Subject: Hydrogen quadcopter for our line and pipeline crews

Hello,

We inspect power lines, pipelines and flood banks, and we build our own field equipment. Battery aircraft bring our crews back to the van too often. Please design us a folding quadcopter that runs on a hydrogen fuel cell. We'll build 60 a year.

It must carry 10 kg, up to 250 mm tall, and fly for 75 minutes without payload. With 10 kg it should cruise at 10 m/s and hover for 3 minutes at a time. We want 3.6 kW of continuous fuel cell power and a 48 V bus, which suits our chargers. Without payload it may weigh 32 kg, as two people lift it. The turning rotors must stay within our 3 m launch mat. Folded, with propellers on, it goes into a van bay 1.3 m long, 1.0 m wide and 0.75 m high. The crew should need no more than one hand tool to set it up.

We already own 12 litre, 35 MPa cylinders: 196 mm across, 532 mm long give or take 6, neck thread M18 x 1.5, 3.4 kg. Crews change them in the field without tools. Our cameras and scanners fit on four M4 threads on a 60 mm square, and need 12 V and data.

It works in showers and dust, from 5 to 35 °C, and must survive a 3 g landing with full payload. A hydrogen leak must shut off the gas, and one button on the outside must cut gas and power on the ground.

Our maker is a light metalworking shop that also handles plastics. It can't lay up carbon fibre. Each aircraft should cost under 25,000 euros in parts and labour, with no more than 12,000 euros of tooling for the whole product.

Regards,
Head of field equipment

**Design reasoning**

## What the flight asks for

At the limits, 32 kg plus 10 kg, each rotor hovers at 42 x 9.81 / 4 = 103 N. I take 220 N, a little over twice that, as one rotor's peak, and size arms and joints for it. A 3 g landing at the same 42 kg puts 1,236 N on the ground, 618 N a leg.

## Choices that set the layout

| Question | Taken | Rejected | Why it loses |
|---|---|---|---|
| Propellers | 864 mm | 700 mm | At 42 kg, hover takes 5.4 kW with 864 mm (65% overall efficiency) and 6.6 kW with 700 mm |
| Hover power | Two 1.8 kW stacks and buffer packs | Three stacks | A third stack and converter add 2.2 kg, and thrust peaks still need packs |
| Cylinder | Lengthwise | Across | A body over 532 mm wide takes the room where the arms fold |
| Fold | Pins leaning 12° | Upright pins | The hinges are 389 mm apart and the rotors 520 mm from them, so arms folded in one plane cross |
| Covers | Formed sheet | Injection moulding | A mould for a canopy some 640 mm long could use up the tooling money |

The motors stand on a 1,600 mm diagonal. Neighbouring rotors are at least 1,111 mm apart, so their tips clear by 247 mm.

## Hydrogen, air and buffer

The cylinder lies in two sponge-lined saddles under the hatch, held by two cam-buckle straps. A yoke stops it in front and two soft pads behind, where a window in the wall gives a long cylinder's crown room. No lead or hose crosses above it.

The stacks stand upright in the tail with a duct between them. Two 92 mm fans draw air through filters and cells. Removing 3.2 kW of heat at a 25 K rise takes 3,200 / (1.1 x 1,005 x 25) = 0.116 m³/s; each fan is rated 0.095 m³/s in free air. Slots, filters and cells take about 400 Pa, at which each must still move 0.058 m³/s; its curve has to show that. The packs sit ahead of the centre, opposite the stacks.

After converters, fans and electronics, about 3.3 kW reaches the rotors. Hover with 10 kg takes about 4.6 kW, so the packs supply 1.3 kW.

## Drives without gears

| Axis | Needed | Available |
|---|---|---|
| Rotor, hover with 10 kg | About 990 W at 230 rad/s = 4.3 N m | 4.5 N m rated |
| Rotor, 220 N | About 10 N m | 10 N m peak |
| Rotor bearings | 220 N thrust | Two 6001, about 5 kN dynamic rating each |
| Arm fold, locked | 220 N x 0.52 m = 114 N m | Lower land lifts near 180 N m, by estimate |

The hover speed is an estimate. The margin on rated torque is thin at my expected 37.7 kg and gone at 42 kg, where hover takes 4.3 x 42 / 37.7 = 4.8 N m. There is none on peak torque either, so both are to be tested. Before that, the winding's heat in a 3-minute hover at 4.8 N m has to be worked out; if it can't bear that, the aircraft needs a stronger motor. Direct drive saves a gearbox. The blades pivot between two plates, and centrifugal force straightens them.

## Arms that fold past each other

Front arms fold up and rear arms down, through 128°. Their motors end up about 195 mm apart in height.

A flat joint face would take the lock's pull beside the screw and leave the pin slack. So the tongue bears only on two crowned lands, centred 21 mm above and below the arm's axis. An M8 screw 40 mm to one side levers against the pin 36 mm to the other. Greased, at 6 N m, it pulls about 4.4 kN, so the lands carry 4.4 x 76 / 36 = 9.3 kN. Peak thrust takes 114 / 0.042 = 2.7 kN off the lower land's 4.6 kN. On the front arms, the pin's 12° lean turns 24 N m of that moment into one that opens the fold, which takes off another 0.3 kN. A spring plunger is the second lock.

The arm is a 40 x 1.2 mm 7075 tube. At the tongue's mouth 220 N x 0.45 m gives 99 N m, or 72 MPa on 1,378 mm³.

## Frame and legs

Two pairs of decks sandwich the root blocks. Thrust at a block's middle gives 220 N x 0.598 m = 132 N m, which the decks, 52 mm apart, take as 2.5 kN of push and pull. Two bulkheads carry the arms' moment across under the cylinder and form its saddles. Side webs close each side to a box.

Each leg is a 60 x 25 x 1.2 mm tube leaning 25°. At its lower screws, 618 N x 185 mm gives 114 N m, or about 67 MPa.

## Materials and processes at 60 a year

| Pieces | Material | Process | What it asks of the shape |
|---|---|---|---|
| Canopy, hatch, tail, belly, chin | ASA | Vacuum formed, routed | Draft, rounded edges |
| Side panels | ASA | Laser cut | Flat |
| Upper decks, webs, keel, payload and motor plates | 6061-T6 | Laser cut | Flat; soft enough for clinch nuts |
| Lower decks, yoke, hub plates | 7075-T6 | Laser cut | Flat |
| Stack wall | 5052-H32 | Laser cut, bent | Open bends |
| Bulkheads, root blocks, forks, tongues, hubs, leg cheeks | 7075-T6 | Milled | Cutter radii, few set-ups |
| Motor mounts, clamps | 6061-T6 | Milled | Two set-ups |
| Motor bases; bells | 6061-T6; 7075-T6 | Turned, then milled | Bores on one axis |
| Arm tubes and skids; legs, posts | 7075-T6; 6061-T6 | Sawn, drilled | Stock sections |
| Hinge pins, lock screws | Stainless 420 | Turned, hardened | Grooves for clips |
| Duct, roof panel, rails, trays, tees, caps | PA12 | Sintered | No tooling |

Aluminium tube and sheet serve the cost aim and stay within the shop's trade. Carbon appears only in bought blades and the cylinder.

Stacks, converters, valves, regulator, fans, packs, motor kits, speed controllers, flight controller and radio are bought. The fuel cell, power and lamp boards are our own, in FR4.

## Leads through a moving joint

Two power leads and one signal lead run inside each arm. They cross the fold in a 12 mm sleeve with bell-mouthed guides. The fold draws an estimated 80 mm, which comes from a coil in the tube. The supply hose starts at a quick coupling on the regulator, and the relief's hose at a hand coupling without a valve, which can't shut the relief.

## Building and servicing

1. Keel, bulkheads, lower decks, root blocks, posts, legs, webs, upper decks.
2. Yoke, then the wall with its stacks.
3. Skids, then forks and finished arms.
4. Boards, converters and packs; duct with fans; cylinder.
5. Tail, canopy, chin, belly, side panels, payload plate, hatch.
6. Propellers last.

The hatch is held by magnets. The canopy's screws come from below, so the payload plate and the belly come off before it.

## Check against the brief

| Target | Verdict |
|---|---|
| 10 kg payload, 250 mm tall | Height met, 327 mm under the plate; lift to be tested |
| 75 min without payload | To be tested: 0.29 kg x 33.3 kWh/kg x 50% / 3.3 kW = 88 min, with 3.0 kW for an empty hover and 0.3 kW for converters, fans and electronics; at 32 kg hover takes 3.0 x (32 / 27.7)^1.5 = 3.7 kW, more than the stacks leave, so only cruising can then reach 75 min |
| Cruise at 10 m/s with 10 kg | To be tested: about 3.3 kW needed at 12 m/s, all that the stacks leave, with nothing to spare for the parachute's weight; at 10 m/s the rotors need more, which has to be worked out. The packs must bear the shortfall, and can't recharge between hovers, so stack power must rise or weight fall |
| Hover 3 min with 10 kg | To be tested: half of 231 Wh / 1.3 kW = 5.3 min; at 42 kg, half of 231 Wh / (5.4 - 3.3) kW = 3.3 min |
| 3.6 kW of fuel cells, 48 V bus | Met by the stacks' rating, with their cooling to be tested; 72 A, or 3.46 kW, reaches the bus |
| 32 kg | Met as drawn, by estimate: 26 kg, or 27.7 kg with leads and hoses, which leaves 4.3 kg for parachute, neck valve and lock sensors; their weight is still to be worked out, and the whole to be weighed |
| 3 m mat | Met, 2.46 m across the tips |
| Van bay | Met, about 1.17 x 0.88 x 0.65 m |
| One hand tool | Not shown yet: the locks need a 6 mm key preset to 6 N m; M4 screws are too small for it, so its handle must also carry a 3 mm hexagon, and M4 cap screws that fit this must come with the aircraft for the payloads. Key and screws aren't in the model yet, and the key has to be found or made |
| Cylinder fit, change without tools | Met: each cylinder keeps its own regulator on its neck and is filled through it, as a shared one would need a spanner at every change; straps, couplings and the sensor's plug come off by hand. Each spare cylinder needs a regulator too, which adds to the cost |
| Payload threads, 12 V, data | Met: four M4 clinch nuts on a 60 mm square, and an 8-pole socket with 12 V, CAN and Ethernet |
| Showers, dust, 5 to 35 °C | To be tested |
| 3 g landing | Leg tube holds: 67 MPa, or 134 MPa if one leg takes it all, against about 240 MPa yield for 6061-T6; tees, joints and landing on a skid's tip to be tested |
| Leak shut-off | Missed in part: a leak after the supply valve is shut off, but one at the cylinder, the regulator or the hose between them and the valve is only detected. The regulator needs a normally closed solenoid valve at the cylinder's neck, shut by the detectors and the stop button alike; the thermal relief must stay open to the cylinder when it shuts, and its room in the nose has to be worked out. No valve stops a leak at the neck's thread or in the cylinder, so its escape through the roof has to be tested |
| Stop button | Provided; to be tested |
| 25,000 euros, 12,000 euros tooling | Not costed; formed covers, stock tube and sheet serve them, but parts, labour and tooling have to be priced before release |

Weak spots, of which I don't accept the first and last as they stand:
- The lock needs its 6 N m before each flight; hand-tight isn't enough. Each lock needs a sensor of its pull that keeps the rotors from starting on a loose arm; its type has to be worked out.
- Hydrogen alone hovers only about 2 kg of payload, less the weight of parachute, neck valve and lock sensors.
- The glue at the arm tube's inner end may creep, so a cross bolt backs it up.
- The folded rear blades reach past the nose and set the packed length.
- Four rotors give no reserve if one fails, and the aircraft falls. It needs a parachute with its own trigger; a place clear of the hatch and the roof's slot, weight, opening height and lost flight time have to be worked out.

The model that follows has no neck valve, lock sensors or parachute yet, and isn't released without them.

design.py (build123d, millimetres) builds the pieces and their assembly, and ends with product, the parts list, where each made piece names the folder of its shop programs. Its other words: bodies: what moves as one, the first standing still; joins: how the copies of a body hold; joints: a tree, each at 0 in the pose drawn; stops: copies that meet at the end of a range; cables: drawn only; order: each copy with the way it comes from, and how far; show: about six seconds of the product at work; carries: the load of its use; yearly: how many are made in a year; spec: the ratings, loads, sizes and flows of such a product; drives: what moves each axis; tools: tool points with their payload; balances: it walks, flies, swims or balances. Part 1 of 4:

FILE: design.py
"""Phoenix folding hydrogen fuel cell quadcopter. The nose points to -y; +x is the aircraft's left."""
import functools
import math

from build123d import *


sin, cos, tan = (lambda a, f=f: f(math.radians(a)) for f in (math.sin, math.cos, math.tan))
LOW, HIGH, MID = Align.MIN, Align.MAX, Align.CENTER
UP, DOWN = (MID, MID, LOW), (MID, MID, HIGH)
SIDES = (1, -1)
CLEAR = {3: 3.4, 4: 4.5, 5: 5.5, 6: 6.6}
CLINCH_HOLE = {3: 4.2, 4: 5.4}
LEAD_IN = 0.4

# ---- Axes. The corners run front left, rear left, rear right, front right
CORNERS = ("front left", "rear left", "rear right", "front right")
MOTOR_R, ARM_Z, ARM_ANGLE = 800, 430, 44
AZIMUTH = (-ARM_ANGLE, ARM_ANGLE, 180 - ARM_ANGLE, 180 + ARM_ANGLE)
BLADE_HEADING = (36, 142, 54, 128)
SPIN = (1, -1, 1, -1)  # 1 is anticlockwise from above; neighbours turn against each other, so that their torques cancel
HINGE_R, FOLD = 280, 128
PIN_LEAN = 12  # the front arms fold up and the rear ones down, so that they cross
ROLL = (PIN_LEAN, 180 + PIN_LEAN, -PIN_LEAN, 180 - PIN_LEAN)

# ---- Skin. Rows: y, half width at the rim, height of the crease, height of the roof's edge, radius of the crease, bulge of the shoulder
HULL = [(-410, 130, 524, 536, 10, 0.5), (-350, 149, 528, 552, 14, 2), (-285, 164, 526, 567, 20, 4), (-205, 175, 523, 582, 26, 6),
        (-120, 181, 523, 594, 30, 7), (-30, 181, 528, 605, 30, 8), (60, 181, 537, 614, 26, 8), (150, 181, 547, 617, 16, 7),
        (235, 177, 551, 613, 9, 6), (315, 170, 553, 601, 8, 5), (402, 158, 553, 582, 8, 3)]
RIM_Z, KNEE_Z, NOSE_Y, TAIL_Y, TAIL_DRAFT, TAIL_EDGE_R = 456, 400, -397, 395, 3, 4
FLANK_DRAFT, ROOF_HALF, ROOF_EDGE_R, CROWN = 4, 108, 16, 4
NOSE_LEAN, NOSE_R, NOSE_HALF, NOSE_EDGE_R = 10, 600, 116, 6
SKIN, BOND, PLUG_GAP, SEAM, ROUTED_R = 1.6, 0.1, 0.2, 0.5, 3.2
LINING = SKIN + BOND
KEEL_Z, COVER_SPACER, COVER_WASHER = 345, 4, 1
BELLY_Z, CHIN_Y, BELLY_END, FACET_R, LEG_NOTCH = KEEL_Z - COVER_SPACER - SKIN, -224, 238, 4, 144
# The facets of the lower hull's left half, from the nose to the tail, each by three points
FACETS = [((0, -246, BELLY_Z), (52, -246, BELLY_Z), (54, -387, RIM_Z)), ((52, -246, BELLY_Z), (108, -379, RIM_Z), (54, -387, RIM_Z)),
          ((102, -240, BELLY_Z), (136, -349, RIM_Z), (108, -379, RIM_Z)), ((148, -240, KNEE_Z), (160, -262, RIM_Z), (136, -349, RIM_Z)),
          ((167, -140, KNEE_Z), (170, -140, RIM_Z), (160, -262, RIM_Z)), ((111, -200, BELLY_Z), (167, -140, KNEE_Z), (148, -240, KNEE_Z)),
          ((112, -140, BELLY_Z), (112, BELLY_END, BELLY_Z), (167, -140, KNEE_Z)), ((166, BELLY_END, KNEE_Z), (157, TAIL_Y, RIM_Z), (174, BELLY_END, RIM_Z)),
          ((108, TAIL_Y, BELLY_Z), (134, TAIL_Y, KNEE_Z), (166, BELLY_END, KNEE_Z))]
CHIN_RIM, CHIN_RIM_T = [(60, -391), (113, -383), (141, -361), (161, -285), (165, -254), (150, -254), (128, -346), (104, -374), (52, -383)], 2
HATCH_HALF, HATCH_FRONT, HATCH_SEAM, HATCH_REAR = 104, -364, 48, 246
TAIL_SEAM = [(HATCH_HALF, HATCH_REAR), (168, 177), (200, 177)]
MAGNET_D, MAGNET_H = 10, 3
MAGNETS_FRONT, MAGNETS_REAR = [(s * 70, -350, 536) for s in SIDES], [(s * 78, 234, 603) for s in SIDES]
VENT_Y, HOOD_Y, HOOD_TOP, HOOD_HALF, STATUS_Z = 198, 226, 627, 64, 621
GUTTER_Z, DRAIN_Y = 604, VENT_Y + 5
PANE_X, PANE_W, PANE_Z, PANE_H, PANE_T = 14, 92, 24, 58, 1
LAMP_L, LAMP_H, LAMP_AT, LAMP_YAW = 162, 22, (180.5, -184, 505), 4
LENS_T, LAMP_BOARD, LAMP_LEAD_X = 1.5, (154, 15, 1), LAMP_L / 2 - 12
STRIP_Z, STRIP_JOINT, STRIP_END, LEAD_HOLE = RIM_Z + 10.5, -356, 82, 5
STRIP_HOLES = [((176, -190, STRIP_Z), (1, 0, 0)), ((-176, -190, STRIP_Z), (-1, 0, 0)), ((70, -391, STRIP_Z), (0, -1, 0))]
PANEL_HALF, PANEL_T, PANEL_SINK = 124, 3, 6.8

DECK_T, DECK_GAP, DECK_IN, DECK_OUT = 2, 50, 104, 169
DECK_LOW, DECK_HIGH = ARM_Z - DECK_GAP / 2, ARM_Z + DECK_GAP / 2
DECK_TOP = DECK_HIGH + DECK_T
BULKHEAD_Y, BULKHEAD_T, BULKHEAD_FOOT, BULKHEAD_SCREWS, RAIL_SCREW_X, KEEL_SCREW_X = 98, 10, 100, (113, 162), 152, 56
BULKHEAD_BAY, BULKHEAD_RIM, BULKHEAD_WEB, BULKHEAD_BOSS = (20, 65), 5, 2, 15
KEEL_HALF, KEEL_FRONT = 92, -238
KEEL_TOP = KEEL_Z + DECK_T
BLOCK_FACE, BLOCK_L, BLOCK_W, BLOCK_HEAD, BLOCK_JAW, BLOCK_NOTCH, BLOCK_R = 242, 58, 52, 18, 8, 28, 4
BLOCK_SCREWS = [(r, s * 19) for r in (191, 213) for s in SIDES]
PEG_D, PEG_FIT, PEG_DEPTH, PEG_HOLE, BULKHEAD_PEG_X = 4, 4.02, 6, 8, 132  # dowels set the forks on the blocks, and blocks and bulkheads between the decks
BLOCK_PEGS, PEG_SLOT = [(202, s * 19) for s in SIDES], 5  # the second lies in a slot across the arm: both go in, and both take the arm's moment
WEB_X, WEB_HALF, WEB_TABS, WEB_TAB, WEB_HOLE = (105, 165.8), BULKHEAD_Y - BULKHEAD_T / 2 - 0.2, (-72, -24, 24, 72), 18, 26
YOKE_T, YOKE_FRONT, YOKE_HALF, YOKE_GUARD, YOKE_SCREWS = 3, -340, 45, 1.6, [(112, -243), (112, -231)]
WALL_Y, WALL_HALF, WALL_T, WALL_BEND, WALL_FLANGE, WALL_TOP, WALL_SCREW = 191, 106, 2, 2, 20, 586, (40, 179)
WALL_SIDE, WALL_RIB, WALL_RIB_Z = 126, 16, 404
DECK_WINDOW_X, DECK_WINDOW_W, DECK_WINDOW_R, UPPER_WINDOWS, LOWER_WINDOWS = 133, 36, 6, ((-87, -66), (66, 87)), ((-86, -36), (58, 87))
POST, POST_X, POST_SCREWS = 12, 118, (-8, 8)
CHIN_SCREWS = [(s * x, -231) for s in SIDES for x in (28, 83)]
FRONT_SCREWS, REAR_SCREWS = ([(s * 83, y) for s in SIDES for y in rows] for rows in ((-200, -28), (52, 164)))
COVER_SCREWS = CHIN_SCREWS + FRONT_SCREWS + REAR_SCREWS
REAR_INLETS = [(x, y) for x in (-46, 0, 46) for y in range(120, 232, 12)]  # behind the power board, so that no spray reaches it
INLET, GRILLE, GRILLE_PITCH, GRILLE_ROWS, DAMPER_HOLE, SOCKET_HOLE, STOP_HOLE = (40, 8), (44, 7), (48, 9.5), 10, 20, 22, 31
TAIL_SCREWS = [(s * 62, z) for z in (480, 549, 372, 440) for s in SIDES]
PANEL_SCREWS = [(s * BULKHEAD_Y, 2) for s in SIDES]
PAYLOAD_Y, PAYLOAD_T, PAYLOAD_PLATE, PAYLOAD_SOCKET_Y = -BULKHEAD_Y, 3, (146, 106), -185
DAMPER_D, DAMPER_NECK, DAMPER_BORE, DAMPER_H, DAMPER_FOOT, DAMPER_WASHER = 16, 10, 7, 15, 6, 1.5
PAYLOAD_Z = KEEL_Z - DAMPER_H - PAYLOAD_T
PAYLOAD_NUTS = [(a * 30, b * 30) for a in SIDES for b in SIDES]
DAMPERS = [(a * 60, PAYLOAD_Y + b * 40) for a in SIDES for b in SIDES]
DAMPER_Z = PAYLOAD_Z - DAMPER_FOOT
AERIALS, AERIAL_D, VENT_AT, STUD_HOLE = [(50, -192), (24, 79)], 36, (-55, -200), 10.3

# ---- Arm fold, in the hinge's frame: x along the arm from the joint face, y toward the pin
HINGE_D, HINGE_BORE, FORK_PCD, FORK_GRIP, FORK_SINK = 50, 24, 37, 10, 9.2
FORK_L, FORK_FLANGE, TONGUE_FLANGE, TONGUE_L, SLEEVE_D, SLEEVE_FLAT = HINGE_R - BLOCK_FACE, 20, 17, 70, 46, 22
PIN_Y, PIN_D, KNUCKLE_R, KNUCKLE_TOE, KNUCKLE_IN, KNUCKLE_OUT, KNUCKLE_BACK, BUSH_D = 36, 8, 8.5, 2.5, 13, 21, 55.5, 10
BUSH_FLANGE, END_PLAY, STOP_FLAT = 1, 0.1, 22
TONGUE_HALF = KNUCKLE_IN - END_PLAY - BUSH_FLANGE
# An index plunger drops into the tongue when the arm is open and when it is folded. 25 N m about the pin, the most that thrust gives, shears it by 100 MPa
CATCH_R, CATCH_ANGLE, CATCH_THREAD, CATCH_D, CATCH_HOLES, CATCH_STROKE = 12.5, 100, (8, 1.25), 5, (5.4, 5.2), 5  # the wider hole leaves the plunger free when the lock is tight
CATCHES = [(CATCH_R * cos(a), PIN_Y + CATCH_R * sin(a)) for a in (CATCH_ANGLE, CATCH_ANGLE - FOLD)]
# The tongue bears only on two crowned lands at the top and bottom of the fork's barrel, so that the lock levers the pin tight and presses where thrust would open the joint
LAND_W, LAND_IN, LAND_CROWN, FACE_RELIEF = 12, 17, 200, 1.5
# A captive M8 knob screw draws the joint shut. It is greased, run in by its knurl and tightened to 6 N m with a 6 mm hexagon key (ISO 2936)
LOCK_Y, EAR_END, EAR_HALF, LOCK_D, LOCK_PITCH, LOCK_TURNS, LOCK_HOLE, KNOB_D, KNOB_L = 40, 49, 10, 8, 1.25, 7, 8.6, 26, 8
KEY_FLATS, KEY_DEPTH, KEY_PILOT, KEY_PILOT_L, KEY_MOUTH = 6.1, 6, 6.2, 7.5, 7.4
CLIP_ROOM, CLIP_Z, CLIP_T, NUT_D, NUT_FACE, NUT_FLANGE = 13, 0.4, 0.7, 12, 5, (15, 2)
CLIP_WAY, CLIP_RECESS = LOCK_TURNS * LOCK_PITCH - CLIP_Z, 3
SPRING_D, SPRING_BORE, SPRING_GAP, SPRING_T = 18, 8.4, 2.45, 2  # a DIN 6796 disc spring under the knob, pressed down from 2.6, keeps it tight
GUIDE_L, GUIDE_BORE, GUIDE_MOUTH, LOOM_D = 11.5, 13, 21, 12
CROSS_BOLT_X, CROSS_BOLT_HOLE, TUBE_SEAT = 45, 4.1, 12

# ---- Arm and drive, in the motor's frame: x outward, z up from the tube's axis
TUBE_D, TUBE_WALL, TUBE_END = 40, 1.2, 66
TUBE_L = MOTOR_R + TUBE_END - HINGE_R - TUBE_SEAT
MOUNT_X, MOUNT_W, MOUNT_Z, MOUNT_FLOOR, MOUNT_WALL = (-78, 57), 58, (15, 39), 22, 2.5
MOUNT_SCREWS, MOUNT_DOWELS = [(a * 22, b * 24) for a in SIDES for b in SIDES], [(0, s * 24) for s in SIDES]
LID_SCREWS, HOOD_SCREWS = [(52, s * 24) for s in SIDES], [(-72.5, s * 24) for s in SIDES]
TUB_W, MOUNT_BAYS, BAY_IN, BAY_FLOOR, BAY_R = 39, ((-68, -26.5), (-17.5, -3.5), (3.5, 17.5), (26.5, 48)), 13.5, 17, 4.5
FERRULE_X, FERRULE_D, DOWEL_D, DOWEL_DEPTH = 43, 16, 3, 9
CONTROLLER, CONTROLLER_X, PHASE_WAY = (94, 36, 11), -26, (-74, -38, 26)
CLAMP_L, CLAMP_Z, FIN_L, FIN_H, FIN_T, FIN_PITCH = 80, (-23, -15), 66, 11, 2.4, 9
LID_T, BASE_D, BASE_T, SHOULDER_D, SHOULDER_H, TOWER_D, TOWER_H = 2, 76, 8, 56, 12, 36, 32
BASE_Z = MOUNT_Z[1] + LID_T
# The motor's leads drop from the winding well inside the bell, and pass under its rim sunk in the motor plate's window, where the hood's apron shuts them in
PHASE_D, PHASE_X, PHASE_Y, PHASE_BEND, END_TURNS, APRON_X, APRON_T = 3.5, -42, (-7, 0, 7), 11, 3.5, -49, 2
PHASE_Z = BASE_Z + SHOULDER_H - END_TURNS - PHASE_BEND
PHASE_PLUG_X, PHASE_PLUG_D, PHASE_PLUG_H = CONTROLLER_X - CONTROLLER[0] / 2 + 4, 5.6, 7.5
BASE_POCKET, BASE_POCKET_X, BASE_POCKET_DEPTH = (15, 26), 25, 6
SHAFT_D, BEARING_D, BEARING_W, RACE_D, SPACER_L, BELL_SPACER_L = 12, 28, 8, 24, 14, 7  # 6001 bearings
BEARING_STACK = 2 * BEARING_W + SPACER_L
STATOR_D, STATOR_H, STATOR_TEETH, STATOR_WEB, STATOR_PCD, RING_D, MAGNET_POLES = 94, 20, 36, 5, 46, 101, 42
BELL_D, BELL_Z, BELL_WEB, BELL_BOSS_D, BELL_BOSS_Z, RING_TOP = 104, 46, 2.5, 36, 89, 74
BELL_UNDER = BASE_Z + BEARING_STACK + BELL_SPACER_L
BELL_TOP = BELL_UNDER + BELL_WEB
SHAFT_HEAD_D, SHAFT_HEAD_H, SHAFT_NUT, SHAFT_THREAD = 16, 2, 5, (10, 0.75)
SHAFT_BORE, SHAFT_FLOOR = 7, BASE_Z + BEARING_W
HUB_W, HUB_T, HUB_BLOCK, HUB_CORNER, HUB_PLATE_T, PIVOT_R = 32, 4, 12, 2, 3, 27
HUB_SCREWS = [(a * 7, b * 11) for a in SIDES for b in SIDES]
PROP_D, ROOT_W, ROOT_T, PIVOT_D, PIVOT_HOLE, SHIM_T, HUB_RECESS = 864, 26, 10, 10, 6.2, 0.5, SHAFT_HEAD_H + 0.5
HUB_GAP = ROOT_T + 2 * SHIM_T
BLADE_Z = BELL_BOSS_Z + HUB_T + HUB_GAP / 2
# Rows of a blade: span from the pivot, leading edge, chord, thickness, twist
BLADE = [(18, 12, 24, 9, 0), (36, 12.5, 26, 8.5, 3), (62, 16, 43, 7.5, 11), (94, 19, 58, 6.5, 14), (150, 19, 54, 5.2, 12), (230, 18, 47, 4.2, 9),
         (310, 16, 38, 3.2, 7), (372, 13, 29, 2.4, 6), (393, 8, 19, 1.8, 6), (PROP_D / 2 - PIVOT_R, -1, 7, 1.2, 6)]
_dx, _dy = HUB_BLOCK - HUB_CORNER - PIVOT_R, HUB_W / 2 - HUB_CORNER
BLADE_SWING = math.degrees(math.atan2(_dy, _dx) - math.asin((ROOT_W / 2 + HUB_CORNER) / math.hypot(_dx, _dy)))

SKID_X, SKID_Z, GEAR_Y, SKID_D, SKID_WALL, SKID_L, PAD_D, PAD_BORE, PAD_L = 327, 20, 12, 30, 1, 808, 40, 29, 190
LEG_LEAN, LEG_W, LEG_T, LEG_R, LEG_WALL, LEG_START, LEG_BOLT_HOLE = 25, 60, 25, 5, 1.2, 19, 5.1
LEG_END = (DECK_HIGH - SKID_Z) / cos(LEG_LEAN)
LEG_BOLTS = [(ARM_Z - SKID_Z) / cos(LEG_LEAN) + s * 15 for s in SIDES]
CHEEK_W, CHEEK_T, CHEEK_SCREWS, TEE_SCREW_Y, TEE_FLOOR = 34, 10, (-11, 6), 16, 23
LEG_SPACER, NUT_PLATE, CORE_L = (12, 12, LEG_W - 2 * (LEG_WALL + BOND)), (12, 6, 44), 60

# ---- Power plant and electrics
TANK_D, TANK_L, TANK_Z, TANK_REAR, TANK_DOME, NECK_D, NECK_L = 196, 532, 475, 187, 70, 30, 25
TANK_FRONT = TANK_REAR - TANK_L
# Cylinders come 532 +- 6 long. The base lies against two sponge pads, and the crown of a long one stands in the stack wall's upper window
TANK_PAD, TANK_PAD_X, WALL_WINDOW_W, WALL_WINDOWS = (12, 40, 12), 50, 76, ((371, 415), (436, 574))
LINER_T, LINER_SQUEEZE, LINER_ANGLE, STRAP_W, STRAP_T, STRAP_BEND, STRAP_FOOT, STRAP_PAD_T = 5, 1.5, 154, 16, 1.2, 1.6, 121, 3
SADDLE_R = TANK_D / 2 + LINER_T - LINER_SQUEEZE
LINER_BORE = 2 * (SADDLE_R - BOND - LINER_T)
YOKE_R, YOKE_Y, YOKE_Z, VALVE_AT = TANK_D / 2, TANK_FRONT + NECK_L, DECK_HIGH - YOKE_T, (72, -325)
REGULATOR_D, REGULATOR_L, RELIEF_L, RELIEF_WAY, COUPLING_L = 36, 36, 36, (-0.8, 0.36, -0.48), 28
STACK, STACK_X, STACK_Z, STACK_PLATE, STACK_PORT, MOUNT_RUBBER = (68, 148, 226), 74, 467, 10, 92, 3
STACK_FRONT = WALL_Y + WALL_T + MOUNT_RUBBER
STACK_REAR = STACK_FRONT + STACK[1]
STACK_EDGE = (STACK[2] - STACK_PLATE) / 2
STACK_SCREWS = [(s * STACK_X + a * 24, STACK_Z + b * STACK_EDGE) for s in SIDES for a in SIDES for b in SIDES]
DUCT_WALL, DUCT_PLATE, FAN, FAN_L, FAN_FLANGE, FAN_HOLES, FAN_Z = 2, 4, 92, 38, 4.5, 82.5, (402, 514)  # standard 92 mm fan
FAN_SCREWS = [(a * FAN_HOLES / 2, z + b * FAN_HOLES / 2) for z in FAN_Z for a in SIDES for b in SIDES]
SHROUD_WALL, PURGE_OUT, FAN_LEAD_Y, FILTER = 1.5, (386, 458), 18, (5, 124, 196)
FAN_LEAD_Z, DETECTOR_Y, STOP_AT, STOP_D = 22, 272, (-100, 387, 400), 16
PACK, PACK_X, PACK_Y, PACK_Z, PACK_PAD, PACK_STRAP_Y, TRAY_WALL, TRAY_SCREWS, ANTENNA_AT = (46, 148, 48), 130, -186, 461, 2, -215, 1.6, (-240, -192), (-280, 505)
PACK_TOP, ISOLATOR, ISOLATOR_AT = PACK_Z + PACK_PAD + PACK[2], (24, 52, 16), (122, -150)
CONVERTER_X, CONVERTER_SCREWS = 132, [(a * 15, b * 58) for a in SIDES for b in SIDES]
SHELF_X, SHELF_Y, SHELF, STANDOFF_H, CELL_BOARD_T = 136, 148, (60, 80), 8, 1.6
SHELF_SCREWS = [(a * 24, b) for a in SIDES for b in (-35, 26)]
SHELF_Z = DECK_HIGH + STANDOFF_H
POWER_BOARD, POWER_Y, POWER_Z = (124, 112, 2), GEAR_Y, KEEL_Z + STANDOFF_H
POWER_SCREWS = [(a * 28, b * 50) for a in SIDES for b in SIDES]
ARM_SOCKET_Y, SOCKET_OUT, SIGNAL_X, SIGNAL_Y, RADIO_Y, RADIO_SCREW_X = 42, 8, 54, 26, -132, 28
SWITCH, SWITCH_Y, TERMINAL, LAMP_PLUG = (84, 30, 18), -75, (9, -48), (142, 20, DECK_TOP + 40)


# ---- Places
def leg_x(z):
    return SKID_X - (z - SKID_Z) * tan(LEG_LEAN)


def toward(point, way):
    """A place whose z axis points along way."""
    return Location(Plane(origin=point, z_dir=way))


ARMS = [Rot(0, 0, a) * Pos(0, 0, ARM_Z) for a in AZIMUTH]
HINGES = [arm * Pos(HINGE_R, 0, 0) * Rot(roll, 0, 0) for arm, roll in zip(ARMS, ROLL)]
UPRIGHT = [h * Pos(0, PIN_Y, 0) * Rot(180 * (cos(roll) < 0), 0, 0) for h, roll in zip(HINGES, ROLL)]
MOTORS = [arm * Pos(MOTOR_R, 0, 0) for arm in ARMS]
ROTORS = [m * Rot(0, 0, heading - a) for m, heading, a in zip(MOTORS, BLADE_HEADING, AZIMUTH)]
PIVOTS = [r * Rot(0, 0, a) * Pos(PIVOT_R, 0, BLADE_Z) for r in ROTORS for a in (0, 180)]
BLOCKS = [arm * Pos(BLOCK_FACE, 0, 0) for arm in ARMS]
GEAR = [Pos(0, GEAR_Y, 0) * Rot(0, 0, a) for a in (0, 180)]
LEGS = [g * Pos(SKID_X, 0, SKID_Z) * Rot(0, -LEG_LEAN, 0) for g in GEAR]
NOSE = Plane((0, NOSE_Y, RIM_Z), (1, 0, 0), (0, sin(NOSE_LEAN), cos(NOSE_LEAN)))
LAMPS = [Location(Plane((s * LAMP_AT[0], *LAMP_AT[1:]), (sin(LAMP_YAW), s * cos(LAMP_YAW), 0),
                        (s * cos(LAMP_YAW) * cos(FLANK_DRAFT), -sin(LAMP_YAW) * cos(FLANK_DRAFT), sin(FLANK_DRAFT)))) for s in SIDES]
TAIL_FACES = [Plane((0, TAIL_Y, RIM_Z), (-1, 0, 0), (0, cos(TAIL_DRAFT), s * sin(TAIL_DRAFT))) for s in SIDES]
TAIL_PLACES = [Location(TAIL_FACES[z < RIM_Z]) * Pos(x, z - RIM_Z, 0) for x, z in TAIL_SCREWS]
HATCH_PLACE = Pos(0, HATCH_FRONT, 550) * Rot(10, 0, 0)
LAMP_HOLES = [place * Pos(s * LAMP_LEAD_X, 0, 0) for place, s in zip(LAMPS, SIDES)]
FORK_SCREWS = [(FORK_PCD / 2 * cos(a), FORK_PCD / 2 * sin(a)) for a in range(45, 360, 90)]
STATOR_SCREWS = [(STATOR_PCD / 2 * cos(a), STATOR_PCD / 2 * sin(a)) for a in range(45, 360, 90)]
LOCKS = [h * Location(Plane((0, -LOCK_Y, 0), (0, -1, 0), (-1, 0, 0))) for h in HINGES]
PLUNGERS = [h * Pos(*CATCHES[0], 0) * Rot(180 * (cos(roll) < 0), 0, 0) * Pos(0, 0, -KNUCKLE_OUT) for h, roll in zip(HINGES, ROLL)]
FORK_PEGS = [(0, s * FORK_PCD / 2) for s in SIDES]
FLIP = Rot(180, 0, 0)


def deck_screws(upper):
    """Where the left deck is screwed to root blocks, bulkheads, leg cheeks and post."""
    blocks = [tuple((arm * Pos(r, side, 0)).position)[:2] for arm in ARMS[:2] for r, side in BLOCK_SCREWS]
    bulkheads = [(x, s * BULKHEAD_Y) for s in SIDES for x in BULKHEAD_SCREWS[upper:]]
    cheeks = [(leg_x(DECK_HIGH) - x if upper else leg_x(DECK_LOW) + x, GEAR_Y + s * (LEG_W + CHEEK_T) / 2) for s in SIDES for x in CHEEK_SCREWS]
    return blocks + bulkheads + cheeks + [(POST_X, WALL_Y - POST / 2)]


def deck_pegs():
    """Where dowels set the left deck on its root blocks and the bulkheads."""
    return [tuple((arm * Pos(r, side, 0)).position)[:2] for arm in ARMS[:2] for r, side in BLOCK_PEGS] + [(BULKHEAD_PEG_X, s * BULKHEAD_Y) for s in SIDES]


def slab(x, y, z):
    """A box between the given limits."""
    with BuildPart() as p:
        with Locations((min(x), min(y), min(z))):
            Box(abs(x[1] - x[0]), abs(y[1] - y[0]), abs(z[1] - z[0]), align=LOW)
    return p.part


def both(points):
    """A half outline with its mirror image across x = 0."""
    return [*points, *[(-x, y) for x, y in points[::-1]]]


def hull_section(y, half, crease_z, roof_z, radius, bulge, inset):
    foot = (half + 40 * tan(FLANK_DRAFT), RIM_Z - 40)
    crease, edge = (half - (crease_z - RIM_Z) * tan(FLANK_DRAFT), crease_z), (ROOF_HALF, roof_z)
    with BuildSketch(Plane.XZ.offset(-y)) as s:
        with BuildLine():
            Polyline((0, foot[1]), foot, crease)
            SagittaArc(crease, edge, -bulge)
            mirror(about=Plane.YZ)
            SagittaArc(edge, (-ROOF_HALF, roof_z), -CROWN)
        make_face()
        fillet([v for v in s.vertices() if abs(v.Y - crease_z) < 0.01], radius)
        fillet([v for v in s.vertices() if abs(v.Y - roof_z) < 0.01 and abs(abs(v.X) - ROOF_HALF) < 0.01], ROOF_EDGE_R)
        if inset:
            offset(amount=-inset, kind=Kind.INTERSECTION)
    return s.sketch


def nose_plan(inset):
    corner = NOSE_R - math.sqrt(NOSE_R ** 2 - NOSE_HALF ** 2)
    with BuildSketch(NOSE.offset(-80)) as s:
        with BuildLine():
            RadiusArc((-NOSE_HALF, corner), (NOSE_HALF, corner), -NOSE_R)
            Polyline(*both([(NOSE_HALF, corner), (NOSE_HALF + 100, corner + 75), (NOSE_HALF + 100, 900)]))
        make_face()
        fillet(s.vertices().group_by(Axis.Y)[0], 20)
        if inset:
            offset(amount=-inset, kind=Kind.INTERSECTION)
    return s.sketch


@functools.cache
def hull(inset=0, below=0):
    """The upper body, inset from its outside and carried on below its rim."""
    sections, plan = [hull_section(*row, inset) for row in HULL], nose_plan(inset)
    with BuildPart() as p:
        extrude(plan, 500, NOSE.z_dir)
        split(bisect_by=Plane.XY.offset(RIM_Z - below))
        split(bisect_by=TAIL_FACES[0].offset(-inset), keep=Keep.BOTTOM)
        loft(sections, mode=Mode.INTERSECT)
        nose = [f for f in p.faces() if f.bounding_box().max.Y < -330]
        fillet([e for f in nose for e in f.edges().filter_by(GeomType.BSPLINE)], NOSE_EDGE_R - inset)
        fillet([e for e in p.faces().sort_by(Axis.Y)[-1].edges() if e.center().Z > RIM_Z + 1], TAIL_EDGE_R - inset)
    return p.part


@functools.cache
def lower_hull(inset=0):
    """The faceted lower body, inset from its outside and carried on above its rim."""
    with BuildPart() as p:
        add(slab((0, 200), (-450, 450), (BELLY_Z + FACET_R, RIM_Z + 12)))
        for a, b, c in FACETS:
            split(bisect_by=Plane(a, z_dir=(Vector(b) - Vector(a)).cross(Vector(c) - Vector(a))).offset(-FACET_R), keep=Keep.BOTTOM)
        split(bisect_by=TAIL_FACES[1].offset(-FACET_R), keep=Keep.BOTTOM)
        mirror(about=Plane.YZ)
        offset(amount=FACET_R - inset, kind=Kind.ARC)
    return p.part


def prism(outline, z0, z1, grow=0):
    with BuildPart() as p:
        with BuildSketch(Plane.XY.offset(z0)):
            Polygon(*outline, align=None)
            if grow:
                offset(amount=grow, kind=Kind.INTERSECTION)
        extrude(amount=z1 - z0, dir=(0, 0, 1))
    return p.part


def canopy_opening():
    """What is routed out of the formed canopy for the hatch and the tail cover, in plan."""
    with BuildSketch(Plane.XY.offset(RIM_Z - 10)) as s:
        Polygon(*both([(HATCH_HALF, HATCH_FRONT), *TAIL_SEAM, (TAIL_SEAM[-1][0], 450)]), align=None)
        fillet([v for v in s.vertices() if v.Y < HATCH_REAR and abs(v.X) < TAIL_SEAM[-1][0]], ROUTED_R)
    return s.sketch


def make_canopy():
    with BuildPart() as p:
        add(hull())
        add(hull(SKIN), mode=Mode.SUBTRACT)
        extrude(canopy_opening(), 200, (0, 0, 1), mode=Mode.SUBTRACT)
        with Locations(*LAMP_HOLES, *[toward(*hole) for hole in STRIP_HOLES]):
            Cylinder(LEAD_HOLE / 2, 30, mode=Mode.SUBTRACT)  # leads of the lights
    return p.part


def make_hatch():
    with BuildPart() as p:
        add(hull())
        add(slab((SEAM - HATCH_HALF, HATCH_HALF - SEAM), (HATCH_FRONT + 2, HATCH_SEAM - SEAM), (530, 630)), mode=Mode.INTERSECT)
        add(hull(SKIN), mode=Mode.SUBTRACT)
    return p.part


def under_roof(outline, depth, holes=()):
    """Ribs of the given plan that lie against the underside of the roof"""
    with BuildPart() as p:
        add(prism(outline, 525, 630))
        for hole in holes:
            add(prism(hole, 520, 635), mode=Mode.SUBTRACT)
        add(hull(LINING), mode=Mode.INTERSECT)
        add(Pos(0, 0, -depth) * hull(LINING), mode=Mode.SUBTRACT)
    return p.part


def magnet_bosses(places):
    with BuildPart() as p:
        with Locations(*places):
            Cylinder(MAGNET_D / 2 + 2, 30, align=UP)
            Cylinder(MAGNET_D / 2 + BOND, MAGNET_H, align=UP, mode=Mode.SUBTRACT)
        add(Pos(0, 0, -1) * hull(LINING), mode=Mode.INTERSECT)
    return p.part


def make_hatch_frame():  # drawn level
    front, rear, half = HATCH_FRONT + 5, 6, HATCH_HALF - 3
    ribs = under_roof(both([(half, front), (half, rear)]), 6, [both([(half - 7, front + 18), (half - 7, rear - 8)])])
    bosses = magnet_bosses(MAGNETS_FRONT)
    with BuildPart() as p:
        add([HATCH_PLACE.inverse() * ribs, HATCH_PLACE.inverse() * bosses])
    return p.part


def make_nose_ledge():
    x, y, z = MAGNETS_FRONT[0]
    with BuildPart() as p:
        add(prism(both([(x + 12, NOSE_Y - 10), (x + 12, y + 8), (x - 10, y + 8), (x - 30, y - 20)]), z - 7, z))
        add(hull(LINING), mode=Mode.INTERSECT)
        with Locations(*MAGNETS_FRONT):
            Cylinder(MAGNET_D / 2 + BOND, MAGNET_H, align=DOWN, mode=Mode.SUBTRACT)
    return p.part


def gutter():
    """Catches the rain under the roof's slot and drains it into the duct. Gas leaves by the window high in its front wall"""
    with BuildPart() as p:
        add(slab((1 - HOOD_HALF, HOOD_HALF - 1), (VENT_Y - 8, VENT_Y + 10), (GUTTER_Z, HOOD_TOP)))
        add(hull(1), mode=Mode.INTERSECT)
        with Locations((0, DRAIN_Y, GUTTER_Z)):
            Cylinder(3, 14, align=DOWN)
            Cylinder(2, 30, mode=Mode.SUBTRACT)
        add(slab((2.5 - HOOD_HALF, HOOD_HALF - 2.5), (VENT_Y - 6.5, VENT_Y + 8.5), (GUTTER_Z + 1.5, GUTTER_Z + 10.5)), mode=Mode.SUBTRACT)
        add(slab((-50, 50), (VENT_Y - 10, VENT_Y), (GUTTER_Z + 7.5, GUTTER_Z + 10.5)), mode=Mode.SUBTRACT)
    return p.part


def make_roof_panel():
    half, rear = HATCH_HALF - SEAM, HATCH_REAR - SEAM
    ribs = under_roof(both([(half - 3, 14), (half - 3, rear - 22)]), 6, [both([(half - 10, HATCH_SEAM + 8), (half - 10, rear)]), both([(half - 10, 0), (half - 10, HATCH_SEAM - 14)])])
    trough = gutter()
    with BuildPart() as p:
        add(hull())
        add(slab((-half, half), (HATCH_SEAM + SEAM, rear), (590, 630)), mode=Mode.INTERSECT)
        add(Pos(0, 0, -0.3) * hull(LINING), mode=Mode.SUBTRACT)
        add([ribs, trough])
        with Locations(*MAGNETS_REAR):
            Cylinder(MAGNET_D / 2 + 2, 11.5, align=UP)
            Cylinder(MAGNET_D / 2 + BOND, MAGNET_H, align=UP, mode=Mode.SUBTRACT)
        with BuildSketch(Plane.YZ):  # the grip bar, with the status light
            Polygon((HOOD_Y - 2, 614), (HOOD_Y, HOOD_TOP - 1), (HOOD_Y + 2, HOOD_TOP), (rear - 2, HOOD_TOP - 2), (rear - 6, 613.5), align=None)
        extrude(amount=HOOD_HALF, both=True)
        with Locations(toward((0, HOOD_Y + 5, STATUS_Z), (0, -1, 0))):
            Cylinder(2.6, 10, align=UP, mode=Mode.SUBTRACT)
            Cylinder(3.2, 20, align=DOWN, mode=Mode.SUBTRACT)
        with Locations((0, HOOD_Y + 11, STATUS_Z)):
            Cylinder(2, 15, align=DOWN, mode=Mode.SUBTRACT)
        with BuildSketch(Plane.XY.offset(GUTTER_Z + 5)):  # a leak escapes here, at the highest point
            with Locations((0, VENT_Y)):
                SlotOverall(2 * HOOD_HALF - 8, 8)
        extrude(amount=20, mode=Mode.SUBTRACT)
    return p.part


def tail_plan():
    with BuildSketch(Plane.XY.offset(RIM_Z - 10)) as s:
        Polygon(*both([*TAIL_SEAM, (TAIL_SEAM[-1][0], 450)]), align=None)
        offset(amount=-SEAM, kind=Kind.INTERSECTION)
        fillet([v for v in s.vertices() if abs(v.X) < HATCH_HALF + 5], ROUTED_R)
    return s.sketch


def grille(upper):
    """The slots behind a fan, the screw holes beside them and the stop button's hole, in the tail's face"""
    with BuildSketch(Plane.XZ.offset(-TAIL_Y)) as s:
        with Locations((0, FAN_Z[upper])):
            with GridLocations(*GRILLE_PITCH, 2, GRILLE_ROWS):
                SlotOverall(*GRILLE)
        with Locations(*[(x, z) for x, z in TAIL_SCREWS if (z > RIM_Z) == upper]):
            Circle(CLEAR[3] / 2)
        if not upper:
            with Locations(STOP_AT[::2]):
                Circle(STOP_HOLE / 2)
    return s.sketch


def make_tail_cover():
    slots = grille(True)
    with BuildPart() as p:
        add(hull())
        extrude(tail_plan(), 200, (0, 0, 1), mode=Mode.INTERSECT)
        add(hull(SKIN), mode=Mode.SUBTRACT)
        extrude(slots, 8, both=True, mode=Mode.SUBTRACT)
    return p.part


def make_tail_ledge():
    """Stiffens the tail cover's edge, bears the canopy's tips, and holds two magnets"""
    front, rear = HATCH_REAR + 2 * SEAM, HATCH_REAR + 11
    rib = under_roof(both([(HATCH_HALF + 1, front), (HATCH_HALF + 1, front - 16), (HATCH_HALF + 10, front - 16), (HATCH_HALF + 10, rear)]), 5)
    with BuildPart() as p:
        for x, y, z in MAGNETS_REAR:
            add(slab((x - 8, x + 8), (y - 8, front + 4), (z - 6, z)))
            add(slab((x - 8, x + 8), (front, front + 4), (z, z + 7)))
        add(rib)
        with Locations(*MAGNETS_REAR):
            Cylinder(MAGNET_D / 2 + BOND, MAGNET_H, align=DOWN, mode=Mode.SUBTRACT)
    return p.part


def lower_cover(ends, top):
    with BuildPart() as p:
        add(lower_hull())
        add(slab((-200, 200), ends, (BELLY_Z - 5, top)), mode=Mode.INTERSECT)
        add(lower_hull(SKIN), mode=Mode.SUBTRACT)
    return p.part


def make_tail_pan():
    shell, slots = lower_cover((BELLY_END + SEAM, 450), RIM_Z - SEAM), grille(False)
    with BuildPart() as p:
        add(shell)
        extrude(slots, 8, both=True, mode=Mode.SUBTRACT)
    return p.part


def floor_holes(screws, inlets=(), rounds=()):
    """Screw holes, air inlets, and holes for what hangs under the keel"""
    with BuildSketch(Plane.XY.offset(BELLY_Z)) as s:
        with Locations(*screws):
            Circle(CLEAR[3] / 2)
        for place in inlets:
            with Locations(place):
                SlotOverall(*INLET)
        for place, d in rounds:
            with Locations(place):
                Circle(d / 2)
    return s.sketch


FRONT_BELLY, REAR_BELLY = (CHIN_Y + SEAM, GEAR_Y), (GEAR_Y + SEAM, BELLY_END)
FRONT_HOLES = [*[(place, DAMPER_HOLE) for place in DAMPERS], ((0, PAYLOAD_SOCKET_Y), SOCKET_HOLE), (VENT_AT, SOCKET_HOLE), (AERIALS[0], AERIAL_D + 2)]
REAR_HOLES = [(AERIALS[1], AERIAL_D + 2)]


def belly(ends, *holes):
    """The two halves of the belly meet round the legs."""
    shell, holes = lower_cover(ends, KNEE_Z - SEAM), floor_holes(*holes)
    with BuildPart() as p:
        add(shell)
        extrude(holes, SKIN + 1, both=True, mode=Mode.SUBTRACT)
        with BuildSketch(Plane.XY.offset(BELLY_Z)):
            with Locations(*[(s * (LEG_NOTCH + 30), GEAR_Y) for s in SIDES]):
                RectangleRounded(60, LEG_W + 3, ROUTED_R)
        extrude(amount=KNEE_Z - BELLY_Z, mode=Mode.SUBTRACT)
    return p.part


def make_front_belly():
    return belly(FRONT_BELLY, FRONT_SCREWS, (), FRONT_HOLES)


def make_rear_belly():
    return belly(REAR_BELLY, REAR_SCREWS, REAR_INLETS, REAR_HOLES)


def make_chin():
    shell, holes = lower_cover((-450, CHIN_Y), RIM_Z - BOND), floor_holes(CHIN_SCREWS)
    with BuildPart() as p:
        add(shell)
        extrude(holes, SKIN + 1, both=True, mode=Mode.SUBTRACT)
    return p.part


def make_chin_rim():
    """Bonded on the chin, and fits inside the canopy's rim"""
    with BuildPart() as p:
        with BuildSketch() as s:
            Polygon(*both(CHIN_RIM), align=None)
            fillet(s.vertices(), 3)
        extrude(amount=CHIN_RIM_T, dir=(0, 0, 1))
    return p.part


def make_side_panel():
    with BuildPart() as p:
        with BuildSketch():
            RectangleRounded(2 * PANEL_HALF, DECK_GAP + 2 * DECK_T - 2, 2)
        extrude(amount=PANEL_T)
        with Locations(*[(x, y, PANEL_T) for x, y in PANEL_SCREWS]):
            CounterSinkHole(CLEAR[3] / 2, PANEL_SINK / 2, counter_sink_angle=90)
    return p.part


def canopy_rail(side):
    """Bonded inside the flank; two long screws draw it down on the deck"""
    with BuildPart() as p:
        add(slab((175.5, 185), (-110, 110), (DECK_TOP, DECK_TOP + 22)))
        for s in SIDES:
            add(slab((RAIL_SCREW_X - 7, 177), (s * BULKHEAD_Y - 7, s * BULKHEAD_Y + 7), (DECK_TOP, DECK_TOP + 10)))
        add(hull(LINING), mode=Mode.INTERSECT)
        with Locations(*[(RAIL_SCREW_X, s * BULKHEAD_Y, DECK_TOP + 10) for s in SIDES]):
            CounterBoreHole(CLEAR[4] / 2, 2.5, 6)
        with Locations(*[(BULKHEAD_SCREWS[1], s * BULKHEAD_Y, DECK_TOP) for s in SIDES]):
            Cylinder(4.5, 3, align=UP, mode=Mode.SUBTRACT)  # over a deck screw's head
        if side < 0:
            mirror(about=Plane.YZ, mode=Mode.REPLACE)
    return p.part


def make_left_rail():
    return canopy_rail(1)


def make_right_rail():
    return canopy_rail(-1)


def make_nose_pane():
    """Bent to the nose's radius; its inner edge lies along y."""
    radius, angle = NOSE_R + BOND, math.degrees(PANE_W / NOSE_R)
    with BuildPart() as p:
        with BuildSketch(Plane.YZ):
            Rectangle(PANE_H, PANE_T, align=LOW)
        revolve(axis=Axis((0, 0, -radius), (0, 1, 0)), revolution_arc=angle)
    return p.part


def lamp_bezel(side):
    with BuildPart() as p:
        with BuildSketch(Plane(LAMPS[0])):
            RectangleRounded(LAMP_L, LAMP_H, 2)
        extrude(amount=-16)
        add(hull(-BOND), mode=Mode.SUBTRACT)
        for grow, depth in ((2.2, LENS_T), (0.4, LENS_T + 2 + LAMP_BOARD[2])):
            with BuildSketch(Plane(LAMPS[0])):
                Rectangle(LAMP_BOARD[0] + grow, LAMP_BOARD[1] + grow)
            extrude(amount=-depth, mode=Mode.SUBTRACT)
        with Locations(LAMP_HOLES[0]):
            Cylinder(4.5, 40, mode=Mode.SUBTRACT)
        if side < 0:
            mirror(about=Plane.YZ, mode=Mode.REPLACE)
    return p.part


def make_left_bezel():
    return lamp_bezel(1)


def make_right_bezel():
    return lamp_bezel(-1)


def plate(length, width, thickness, radius=0, holes=(), d=3.2):
    with BuildPart() as p:
        with BuildSketch():
            RectangleRounded(length, width, radius) if radius else Rectangle(length, width)
            if holes:
                with Locations(*holes):
                    Circle(d / 2, mode=Mode.SUBTRACT)
        extrude(amount=thickness)
    return p.part


def make_lens():
    return plate(LAMP_BOARD[0] + 2, LAMP_BOARD[1] + 2, LENS_T, 0.5)


def make_lamp_board():
    return plate(*LAMP_BOARD)


def light_strip(x, y, z):
    """A silicone LED strip that follows the skin."""
    with BuildPart() as p:
        add(slab(x, y, z))
        add(hull(-2), mode=Mode.INTERSECT)
        add(hull(-BOND), mode=Mode.SUBTRACT)
    return p.part


# ---- Centre frame
def deck_outline(upper):
    nose = [(DECK_IN, -250), (155, -250), (155, -176)] if upper else [(DECK_IN, -150), (132, -178), (146, -174)]
    tail = [(167, 158), (167, WALL_Y)] if upper else [(132, WALL_Y)]
    ledge = [(DECK_IN, 90), (DECK_IN - 2.5, 85), (DECK_IN - 2.5, -85), (DECK_IN, -90)]
    return [*nose, (174, -146), (174, -130), (DECK_OUT - 0.5, -PANEL_HALF - 1), (DECK_OUT - 0.5, PANEL_HALF + 1), (174, 130), (174, 146), *tail, (DECK_IN, WALL_Y), *ledge]


def deck_bores():
    """The dowels that sit in round holes: the first of each root block, and the bulkheads'."""
    return [peg for peg in deck_pegs() if peg not in deck_pegs()[1:4:2]]


def deck_slots():
    """For the second dowel of each root block."""
    with BuildSketch() as s:
        with Locations(*[Rot(0, 0, a) * Pos(*BLOCK_PEGS[1]) for a in AZIMUTH[:2]]):
            SlotOverall(PEG_SLOT, PEG_FIT, rotation=90)
    return s.sketch


def deck(upper):
    """The left deck; turned over, it is the right one."""
    with BuildPart() as p:
        with BuildSketch() as s:
            Polygon(*deck_outline(upper), align=None)
            fillet(s.vertices(), 2)
            with Locations(*deck_screws(upper), *[(x, e * BULKHEAD_Y) for e in SIDES for x in (RAIL_SCREW_X, *BULKHEAD_SCREWS[:upper])]):
                Circle(CLEAR[4] / 2, mode=Mode.SUBTRACT)
            with Locations(*deck_bores()):
                Circle(PEG_FIT / 2, mode=Mode.SUBTRACT)
            add(deck_slots(), mode=Mode.SUBTRACT)
            with Locations(*[(x, y) for x in WEB_X for y in WEB_TABS]):
                Rectangle(DECK_T + 2 * BOND, WEB_TAB + 2 * BOND, mode=Mode.SUBTRACT)
            if upper:
                with Locations(*YOKE_SCREWS):
                    Circle(CLEAR[4] / 2, mode=Mode.SUBTRACT)
                with Locations(*[(CONVERTER_X + x, y) for x, y in CONVERTER_SCREWS], *[(PACK_X, y) for y in TRAY_SCREWS], *[(SHELF_X + x, SHELF_Y + y) for x, y in SHELF_SCREWS]):
                    Circle(CLINCH_HOLE[3] / 2, mode=Mode.SUBTRACT)  # clinch nuts and standoffs
            else:
                with Locations((leg_x(DECK_LOW - DECK_T / 2), GEAR_Y)):
                    RectangleRounded(LEG_T / cos(LEG_LEAN) + 1.6, LEG_W + 0.6, LEG_R, mode=Mode.SUBTRACT)
            for y0, y1 in UPPER_WINDOWS if upper else LOWER_WINDOWS:  # cable ways
                with Locations((DECK_WINDOW_X, (y0 + y1) / 2)):
                    RectangleRounded(DECK_WINDOW_W, y1 - y0, DECK_WINDOW_R, mode=Mode.SUBTRACT)
        extrude(amount=DECK_T)
    return p.part


def make_upper_deck():
    return deck(True)


def make_lower_deck():
    return deck(False)

def make_web():
    """Two of these, tabbed and bonded between the decks, close each side of the frame to a box that takes the leg's load to the bulkheads. Drawn flat: y is the aircraft's z."""
    with BuildPart() as p:
        with BuildSketch():
            Rectangle(2 * WEB_HALF, DECK_GAP)
            with Locations(*[(y, 0) for y in WEB_TABS]):
                Rectangle(WEB_TAB, DECK_GAP + 2 * DECK_T - 0.4)
            with GridLocations(WEB_HOLE + 10, 0, 5, 1):
                Circle(WEB_HOLE / 2, mode=Mode.SUBTRACT)
        extrude(amount=DECK_T)
    return p.part


def make_yoke():
    """Lies before the cylinder's dome and stops it: 20 g bends it by 190 MPa. It carries the supply valve."""
    bow = (YOKE_HALF, YOKE_Y + YOKE_R - math.sqrt(YOKE_R ** 2 - YOKE_HALF ** 2))
    with BuildPart() as p:
        with BuildSketch() as s:
            with BuildLine():
                Polyline((0, YOKE_FRONT), (104, YOKE_FRONT), (122, -296), (122, -226), (DECK_IN - 2, -226), (DECK_IN - 2, -268), (72, -302), bow)
                mirror(about=Plane.YZ)
                ThreePointArc(bow, (0, YOKE_Y), (-bow[0], bow[1]))
            make_face()
            fillet([v for v in s.vertices() if abs(v.X) > YOKE_HALF + 1], 4)
            with Locations(*sided(YOKE_SCREWS)):
                Circle(CLEAR[4] / 2, mode=Mode.SUBTRACT)
            with Locations(VALVE_AT):
                Circle(STUD_HOLE / 2, mode=Mode.SUBTRACT)
        extrude(amount=YOKE_T, dir=(0, 0, 1))
    return p.part


def bulkhead_pegs():
    return [((s * BULKHEAD_PEG_X, z, 0), (0, way, 0)) for s in SIDES for z, way in ((DECK_LOW, 1), (DECK_HIGH, -1))]


def bulkhead_holes():
    """Tapped holes in the edges: mouth, direction, thread, depth."""
    decks = [((s * x, z, 0), (0, way, 0), 4, 9) for s in SIDES for x in BULKHEAD_SCREWS for z, way in ((DECK_LOW, 1), (DECK_HIGH, -1))]
    keel = [((s * KEEL_SCREW_X, KEEL_TOP, 0), (0, 1, 0), 4, 9) for s in SIDES]
    return decks + keel + [((s * DECK_OUT, ARM_Z, 0), (-s, 0, 0), 3, 7) for s in SIDES]


def tapped(holes):
    """Threads with their tap drill's run-on."""
    pitch = {3: 0.5, 4: 0.7, 5: 0.8}
    with BuildPart() as p:
        for mouth, way, d, depth in holes:
            with Locations(toward(mouth, way)):
                Cylinder(d / 2, depth, align=UP)
                Cylinder((d - pitch[d]) / 2, depth + 2 * pitch[d], align=UP)
    return p.part


def bulkhead_sketch():
    with BuildSketch() as s:
        Polygon(*both([(BULKHEAD_FOOT - 8, KEEL_TOP), (BULKHEAD_FOOT, KEEL_TOP + 14), (BULKHEAD_FOOT, DECK_LOW), (DECK_OUT, DECK_LOW), (DECK_OUT, DECK_HIGH)]), align=None)
        fillet([v for v in s.vertices() if abs(v.X) == BULKHEAD_FOOT and v.Y == DECK_LOW], 3.5)
        with Locations((0, TANK_Z)):
            Circle(SADDLE_R, mode=Mode.SUBTRACT)
        with Locations(*[(side * 128, ARM_Z) for side in SIDES]):
            RectangleRounded(36, 22, 8, mode=Mode.SUBTRACT)
        with Locations(*[(side * 79, 370) for side in SIDES]):
            Circle(10, mode=Mode.SUBTRACT)
    return s.sketch


def bulkhead_bays():
    """Pockets between the chords, clear of the keel's screws. Peak thrust puts 160 MPa in the chords."""
    (inner, outer), low, boss = BULKHEAD_BAY, KEEL_TOP + BULKHEAD_RIM, (KEEL_SCREW_X - BULKHEAD_RIM, KEEL_TOP + BULKHEAD_BOSS)
    with BuildSketch() as s:
        Polygon((inner, low), (boss[0], low), boss, (outer, boss[1]), (outer, DECK_LOW), (inner, DECK_LOW), align=None)
        with Locations((0, TANK_Z)):
            Circle(SADDLE_R + BULKHEAD_RIM, mode=Mode.SUBTRACT)
        fillet(s.vertices(), BAY_R)
        mirror(about=Plane.YZ)
    return s.sketch


def make_bulkhead():
    """Carries the arms' moment across, under the cylinder, and is its saddle. Drawn flat: y is the aircraft's z."""
    with BuildPart() as p:
        extrude(bulkhead_sketch(), BULKHEAD_T / 2, both=True)
        extrude(Plane.XY.offset(BULKHEAD_T / 2) * bulkhead_bays(), BULKHEAD_T - BULKHEAD_WEB, (0, 0, -1), mode=Mode.SUBTRACT)
        add(tapped(bulkhead_holes()), mode=Mode.SUBTRACT)
        with Locations(*[toward(*peg) for peg in bulkhead_pegs()]):
            Cylinder(PEG_D / 2, PEG_HOLE, align=UP, mode=Mode.SUBTRACT)
        with Locations(*[toward((side * RAIL_SCREW_X, ARM_Z, 0), (0, 1, 0)) for side in SIDES]):
            Cylinder(CLEAR[4] / 2, DECK_GAP, mode=Mode.SUBTRACT)
    return p.part


def on_block(points, roll):
    """Points of the fork's seat, on the face of its block."""
    return [(0, y * cos(roll) - z * sin(roll), y * sin(roll) + z * cos(roll)) for y, z in points]


def block_holes(roll):
    return [(point, (-1, 0, 0), 5, 12) for point in on_block(FORK_SCREWS, roll)]


def root_block(roll):
    """Two forked jaws between the decks, and a head for the fork; x = 0 is its face."""
    with BuildPart() as p:
        with BuildSketch(Plane.XZ) as s:
            Rectangle(BLOCK_L, DECK_GAP, align=(HIGH, MID))
            with Locations((-BLOCK_HEAD, 0)):
                RectangleRounded(BLOCK_L, DECK_GAP - 2 * BLOCK_JAW, BLOCK_R, align=(HIGH, MID), mode=Mode.SUBTRACT)
        extrude(amount=BLOCK_W / 2, both=True)
        with BuildSketch():
            with Locations((-BLOCK_HEAD, 0)):
                RectangleRounded(BLOCK_L, BLOCK_NOTCH, BLOCK_R, align=(HIGH, MID))
        extrude(amount=DECK_GAP, both=True, mode=Mode.SUBTRACT)
        with Locations(Plane.YZ):
            Cylinder(HINGE_BORE / 2, 2 * BLOCK_HEAD + 2, mode=Mode.SUBTRACT)
        with Locations(*[(r - BLOCK_FACE, y, 0) for r, y in BLOCK_SCREWS]):
            Cylinder(2, DECK_GAP, mode=Mode.SUBTRACT)
        with Locations(*[(r - BLOCK_FACE, y, 0) for r, y in BLOCK_PEGS]):
            Cylinder(PEG_D / 2, DECK_GAP, mode=Mode.SUBTRACT)
        add(tapped(block_holes(roll)), mode=Mode.SUBTRACT)
        with Locations(*[toward(point, (-1, 0, 0)) for point in on_block(FORK_PEGS, roll)]):
            Cylinder(PEG_D / 2, PEG_HOLE, align=UP, mode=Mode.SUBTRACT)
            Cylinder(PEG_D / 2 - 0.1, PEG_HOLE + 2, align=UP, mode=Mode.SUBTRACT)
    return p.part


def make_left_root_block():
    return root_block(PIN_LEAN)


def make_right_root_block():
    return root_block(-PIN_LEAN)


def make_keel():
    with BuildPart() as p:
        with BuildSketch():
            with Locations((0, KEEL_FRONT)):
                RectangleRounded(2 * KEEL_HALF, WALL_Y - 1 - KEEL_FRONT, 6, align=(MID, LOW))
            with Locations(*[(s * KEEL_SCREW_X, e * BULKHEAD_Y) for s in SIDES for e in SIDES], *[(s * WALL_SCREW[0], WALL_SCREW[1]) for s in SIDES]):
                Circle(CLEAR[4] / 2, mode=Mode.SUBTRACT)
            with Locations(*COVER_SCREWS, *[(x, POWER_Y + y) for x, y in POWER_SCREWS]):
                Circle(CLINCH_HOLE[3] / 2, mode=Mode.SUBTRACT)  # clinch nuts and standoffs
            with Locations(*DAMPERS):
                Circle(CLINCH_HOLE[4] / 2, mode=Mode.SUBTRACT)
            with Locations(*[(s * RADIO_SCREW_X, y) for s in SIDES for y in (RADIO_Y, SWITCH_Y)]):
                Circle(CLEAR[3] / 2, mode=Mode.SUBTRACT)
            with Locations(*AERIALS, VENT_AT):
                Circle(STUD_HOLE / 2, mode=Mode.SUBTRACT)
            with Locations((0, PAYLOAD_SOCKET_Y)):
                Circle(6.15, mode=Mode.SUBTRACT)
            for y, width, length in ((POWER_Y, 150, 82), (138, 138, 54)):  # air ways
                with Locations((0, y)):
                    RectangleRounded(width, length, 12, mode=Mode.SUBTRACT)
        extrude(amount=DECK_T)
    return p.part


def post_holes():
    return [((0, 0, s * DECK_GAP / 2), (0, 0, -s), 4, 8) for s in SIDES]


def make_post():
    with BuildPart() as p:
        Box(POST, POST, DECK_GAP)
        add(tapped(post_holes()), mode=Mode.SUBTRACT)
        with Locations(*[toward((0, 0, z), (0, 1, 0)) for z in POST_SCREWS]):
            Cylinder(2, POST, mode=Mode.SUBTRACT)
    return p.part


def wall_sketch(foot):
    """The upright part of the stack wall from the height foot up, as x and z."""
    with BuildSketch() as s:
        Polygon(*both([(WALL_HALF, foot), (WALL_HALF, 380), (WALL_SIDE, WALL_RIB_Z - 4), (WALL_SIDE, WALL_TOP)]), align=None)
        fillet([v for v in s.vertices() if foot + 1 < v.Y < WALL_RIB_Z], 5)
        with Locations(*STACK_SCREWS):
            Circle(3.5, mode=Mode.SUBTRACT)
        with Locations(*[(side * STACK_X, STACK_Z + e * STACK_PORT) for side in SIDES for e in SIDES]):
            Circle(7, mode=Mode.SUBTRACT)
        with Locations(*[(side * POST_X, ARM_Z + z) for side in SIDES for z in POST_SCREWS]):
            Circle(CLEAR[4] / 2, mode=Mode.SUBTRACT)
        with Locations(*[(side * 78, STACK_Z) for side in SIDES]):
            RectangleRounded(42, 140, 14, mode=Mode.SUBTRACT)
        for low, high in WALL_WINDOWS:
            with Locations((0, low)):
                RectangleRounded(WALL_WINDOW_W, high - low, 14, align=(MID, LOW), mode=Mode.SUBTRACT)
    return s.sketch


def make_stack_wall():
    bend_z, bend_y = KEEL_TOP + WALL_T + WALL_BEND, WALL_Y - WALL_BEND
    upright = wall_sketch(bend_z)
    with BuildPart() as p:
        extrude(Plane.XZ.offset(-WALL_Y) * upright, WALL_T, (0, 1, 0))
        with BuildSketch(Plane.YZ):
            with Locations((bend_y, bend_z)):
                Circle(WALL_BEND + WALL_T)
                Circle(WALL_BEND, mode=Mode.SUBTRACT)
                Rectangle(10, 10, align=(LOW, HIGH), mode=Mode.INTERSECT)
            with Locations((bend_y, KEEL_TOP)):
                Rectangle(WALL_FLANGE, WALL_T, align=(HIGH, LOW))
        extrude(amount=WALL_HALF, both=True)
        with BuildSketch(Plane.XY.offset(WALL_RIB_Z)):  # the sides are bent aft, and carry the stacks' overhang to the posts
            with Locations((WALL_SIDE, WALL_Y + WALL_T + WALL_BEND)):
                Circle(WALL_BEND + WALL_T)
                Circle(WALL_BEND, mode=Mode.SUBTRACT)
                Rectangle(10, 10, align=(LOW, HIGH), mode=Mode.INTERSECT)
            with Locations((WALL_SIDE + WALL_BEND, WALL_Y + WALL_T + WALL_BEND)):
                Rectangle(WALL_T, WALL_RIB, align=LOW)
            mirror(about=Plane.YZ)
        extrude(amount=WALL_TOP - WALL_RIB_Z, dir=(0, 0, 1))
        with Locations(*[(s * WALL_SCREW[0], WALL_SCREW[1], KEEL_TOP) for s in SIDES]):
            Cylinder(CLINCH_HOLE[4] / 2, 3 * WALL_T, mode=Mode.SUBTRACT)
    return p.part


def cam_strap():
    """Stands on z = 0, the deck. Its buckle, under the hatch, draws it tight and lets the cylinder go."""
    rise, inside = TANK_Z - DECK_TOP, TANK_D / 2
    out = inside + STRAP_T
    with BuildPart() as p:
        with BuildSketch(Plane.XZ) as s:
            with BuildLine():
                CenterArc((0, rise), out, 0, 90)
                CenterArc((0, rise), inside, 0, 90)
                Line((0, rise + inside), (0, rise + out))
                Polyline((inside, rise), (inside, 0), (STRAP_FOOT, 0), (STRAP_FOOT, STRAP_T), (out, STRAP_T), (out, rise))
            make_face()
            fillet(s.vertices().sort_by_distance((out, STRAP_T))[0], STRAP_BEND)
            fillet(s.vertices().sort_by_distance((inside, 0))[0], STRAP_BEND + STRAP_T)
            mirror(about=Plane.YZ)
        extrude(amount=STRAP_W / 2, both=True)
        with Locations(Pos(0, 0, rise) * Rot(0, 25, 0) * Pos(0, 0, inside + STRAP_T / 2)):
            Box(32, STRAP_W + 6, 8, align=UP)
        with Locations(*[(side * BULKHEAD_SCREWS[0], 0, 0) for side in SIDES]):
            Cylinder(CLEAR[4] / 2, 4, mode=Mode.SUBTRACT)
    return p.part


def make_strap_pad():
    """Clamps the strap's end on the deck."""
    return plate(STRAP_W, STRAP_W, STRAP_PAD_T, 2, [(0, 0)], CLEAR[4])


def ring(outer, inner, height, z=0):
    with BuildPart() as p:
        with BuildSketch(Plane.XY.offset(z)):
            Circle(outer / 2)
            Circle(inner / 2, mode=Mode.SUBTRACT)
        extrude(amount=height)
    return p.part
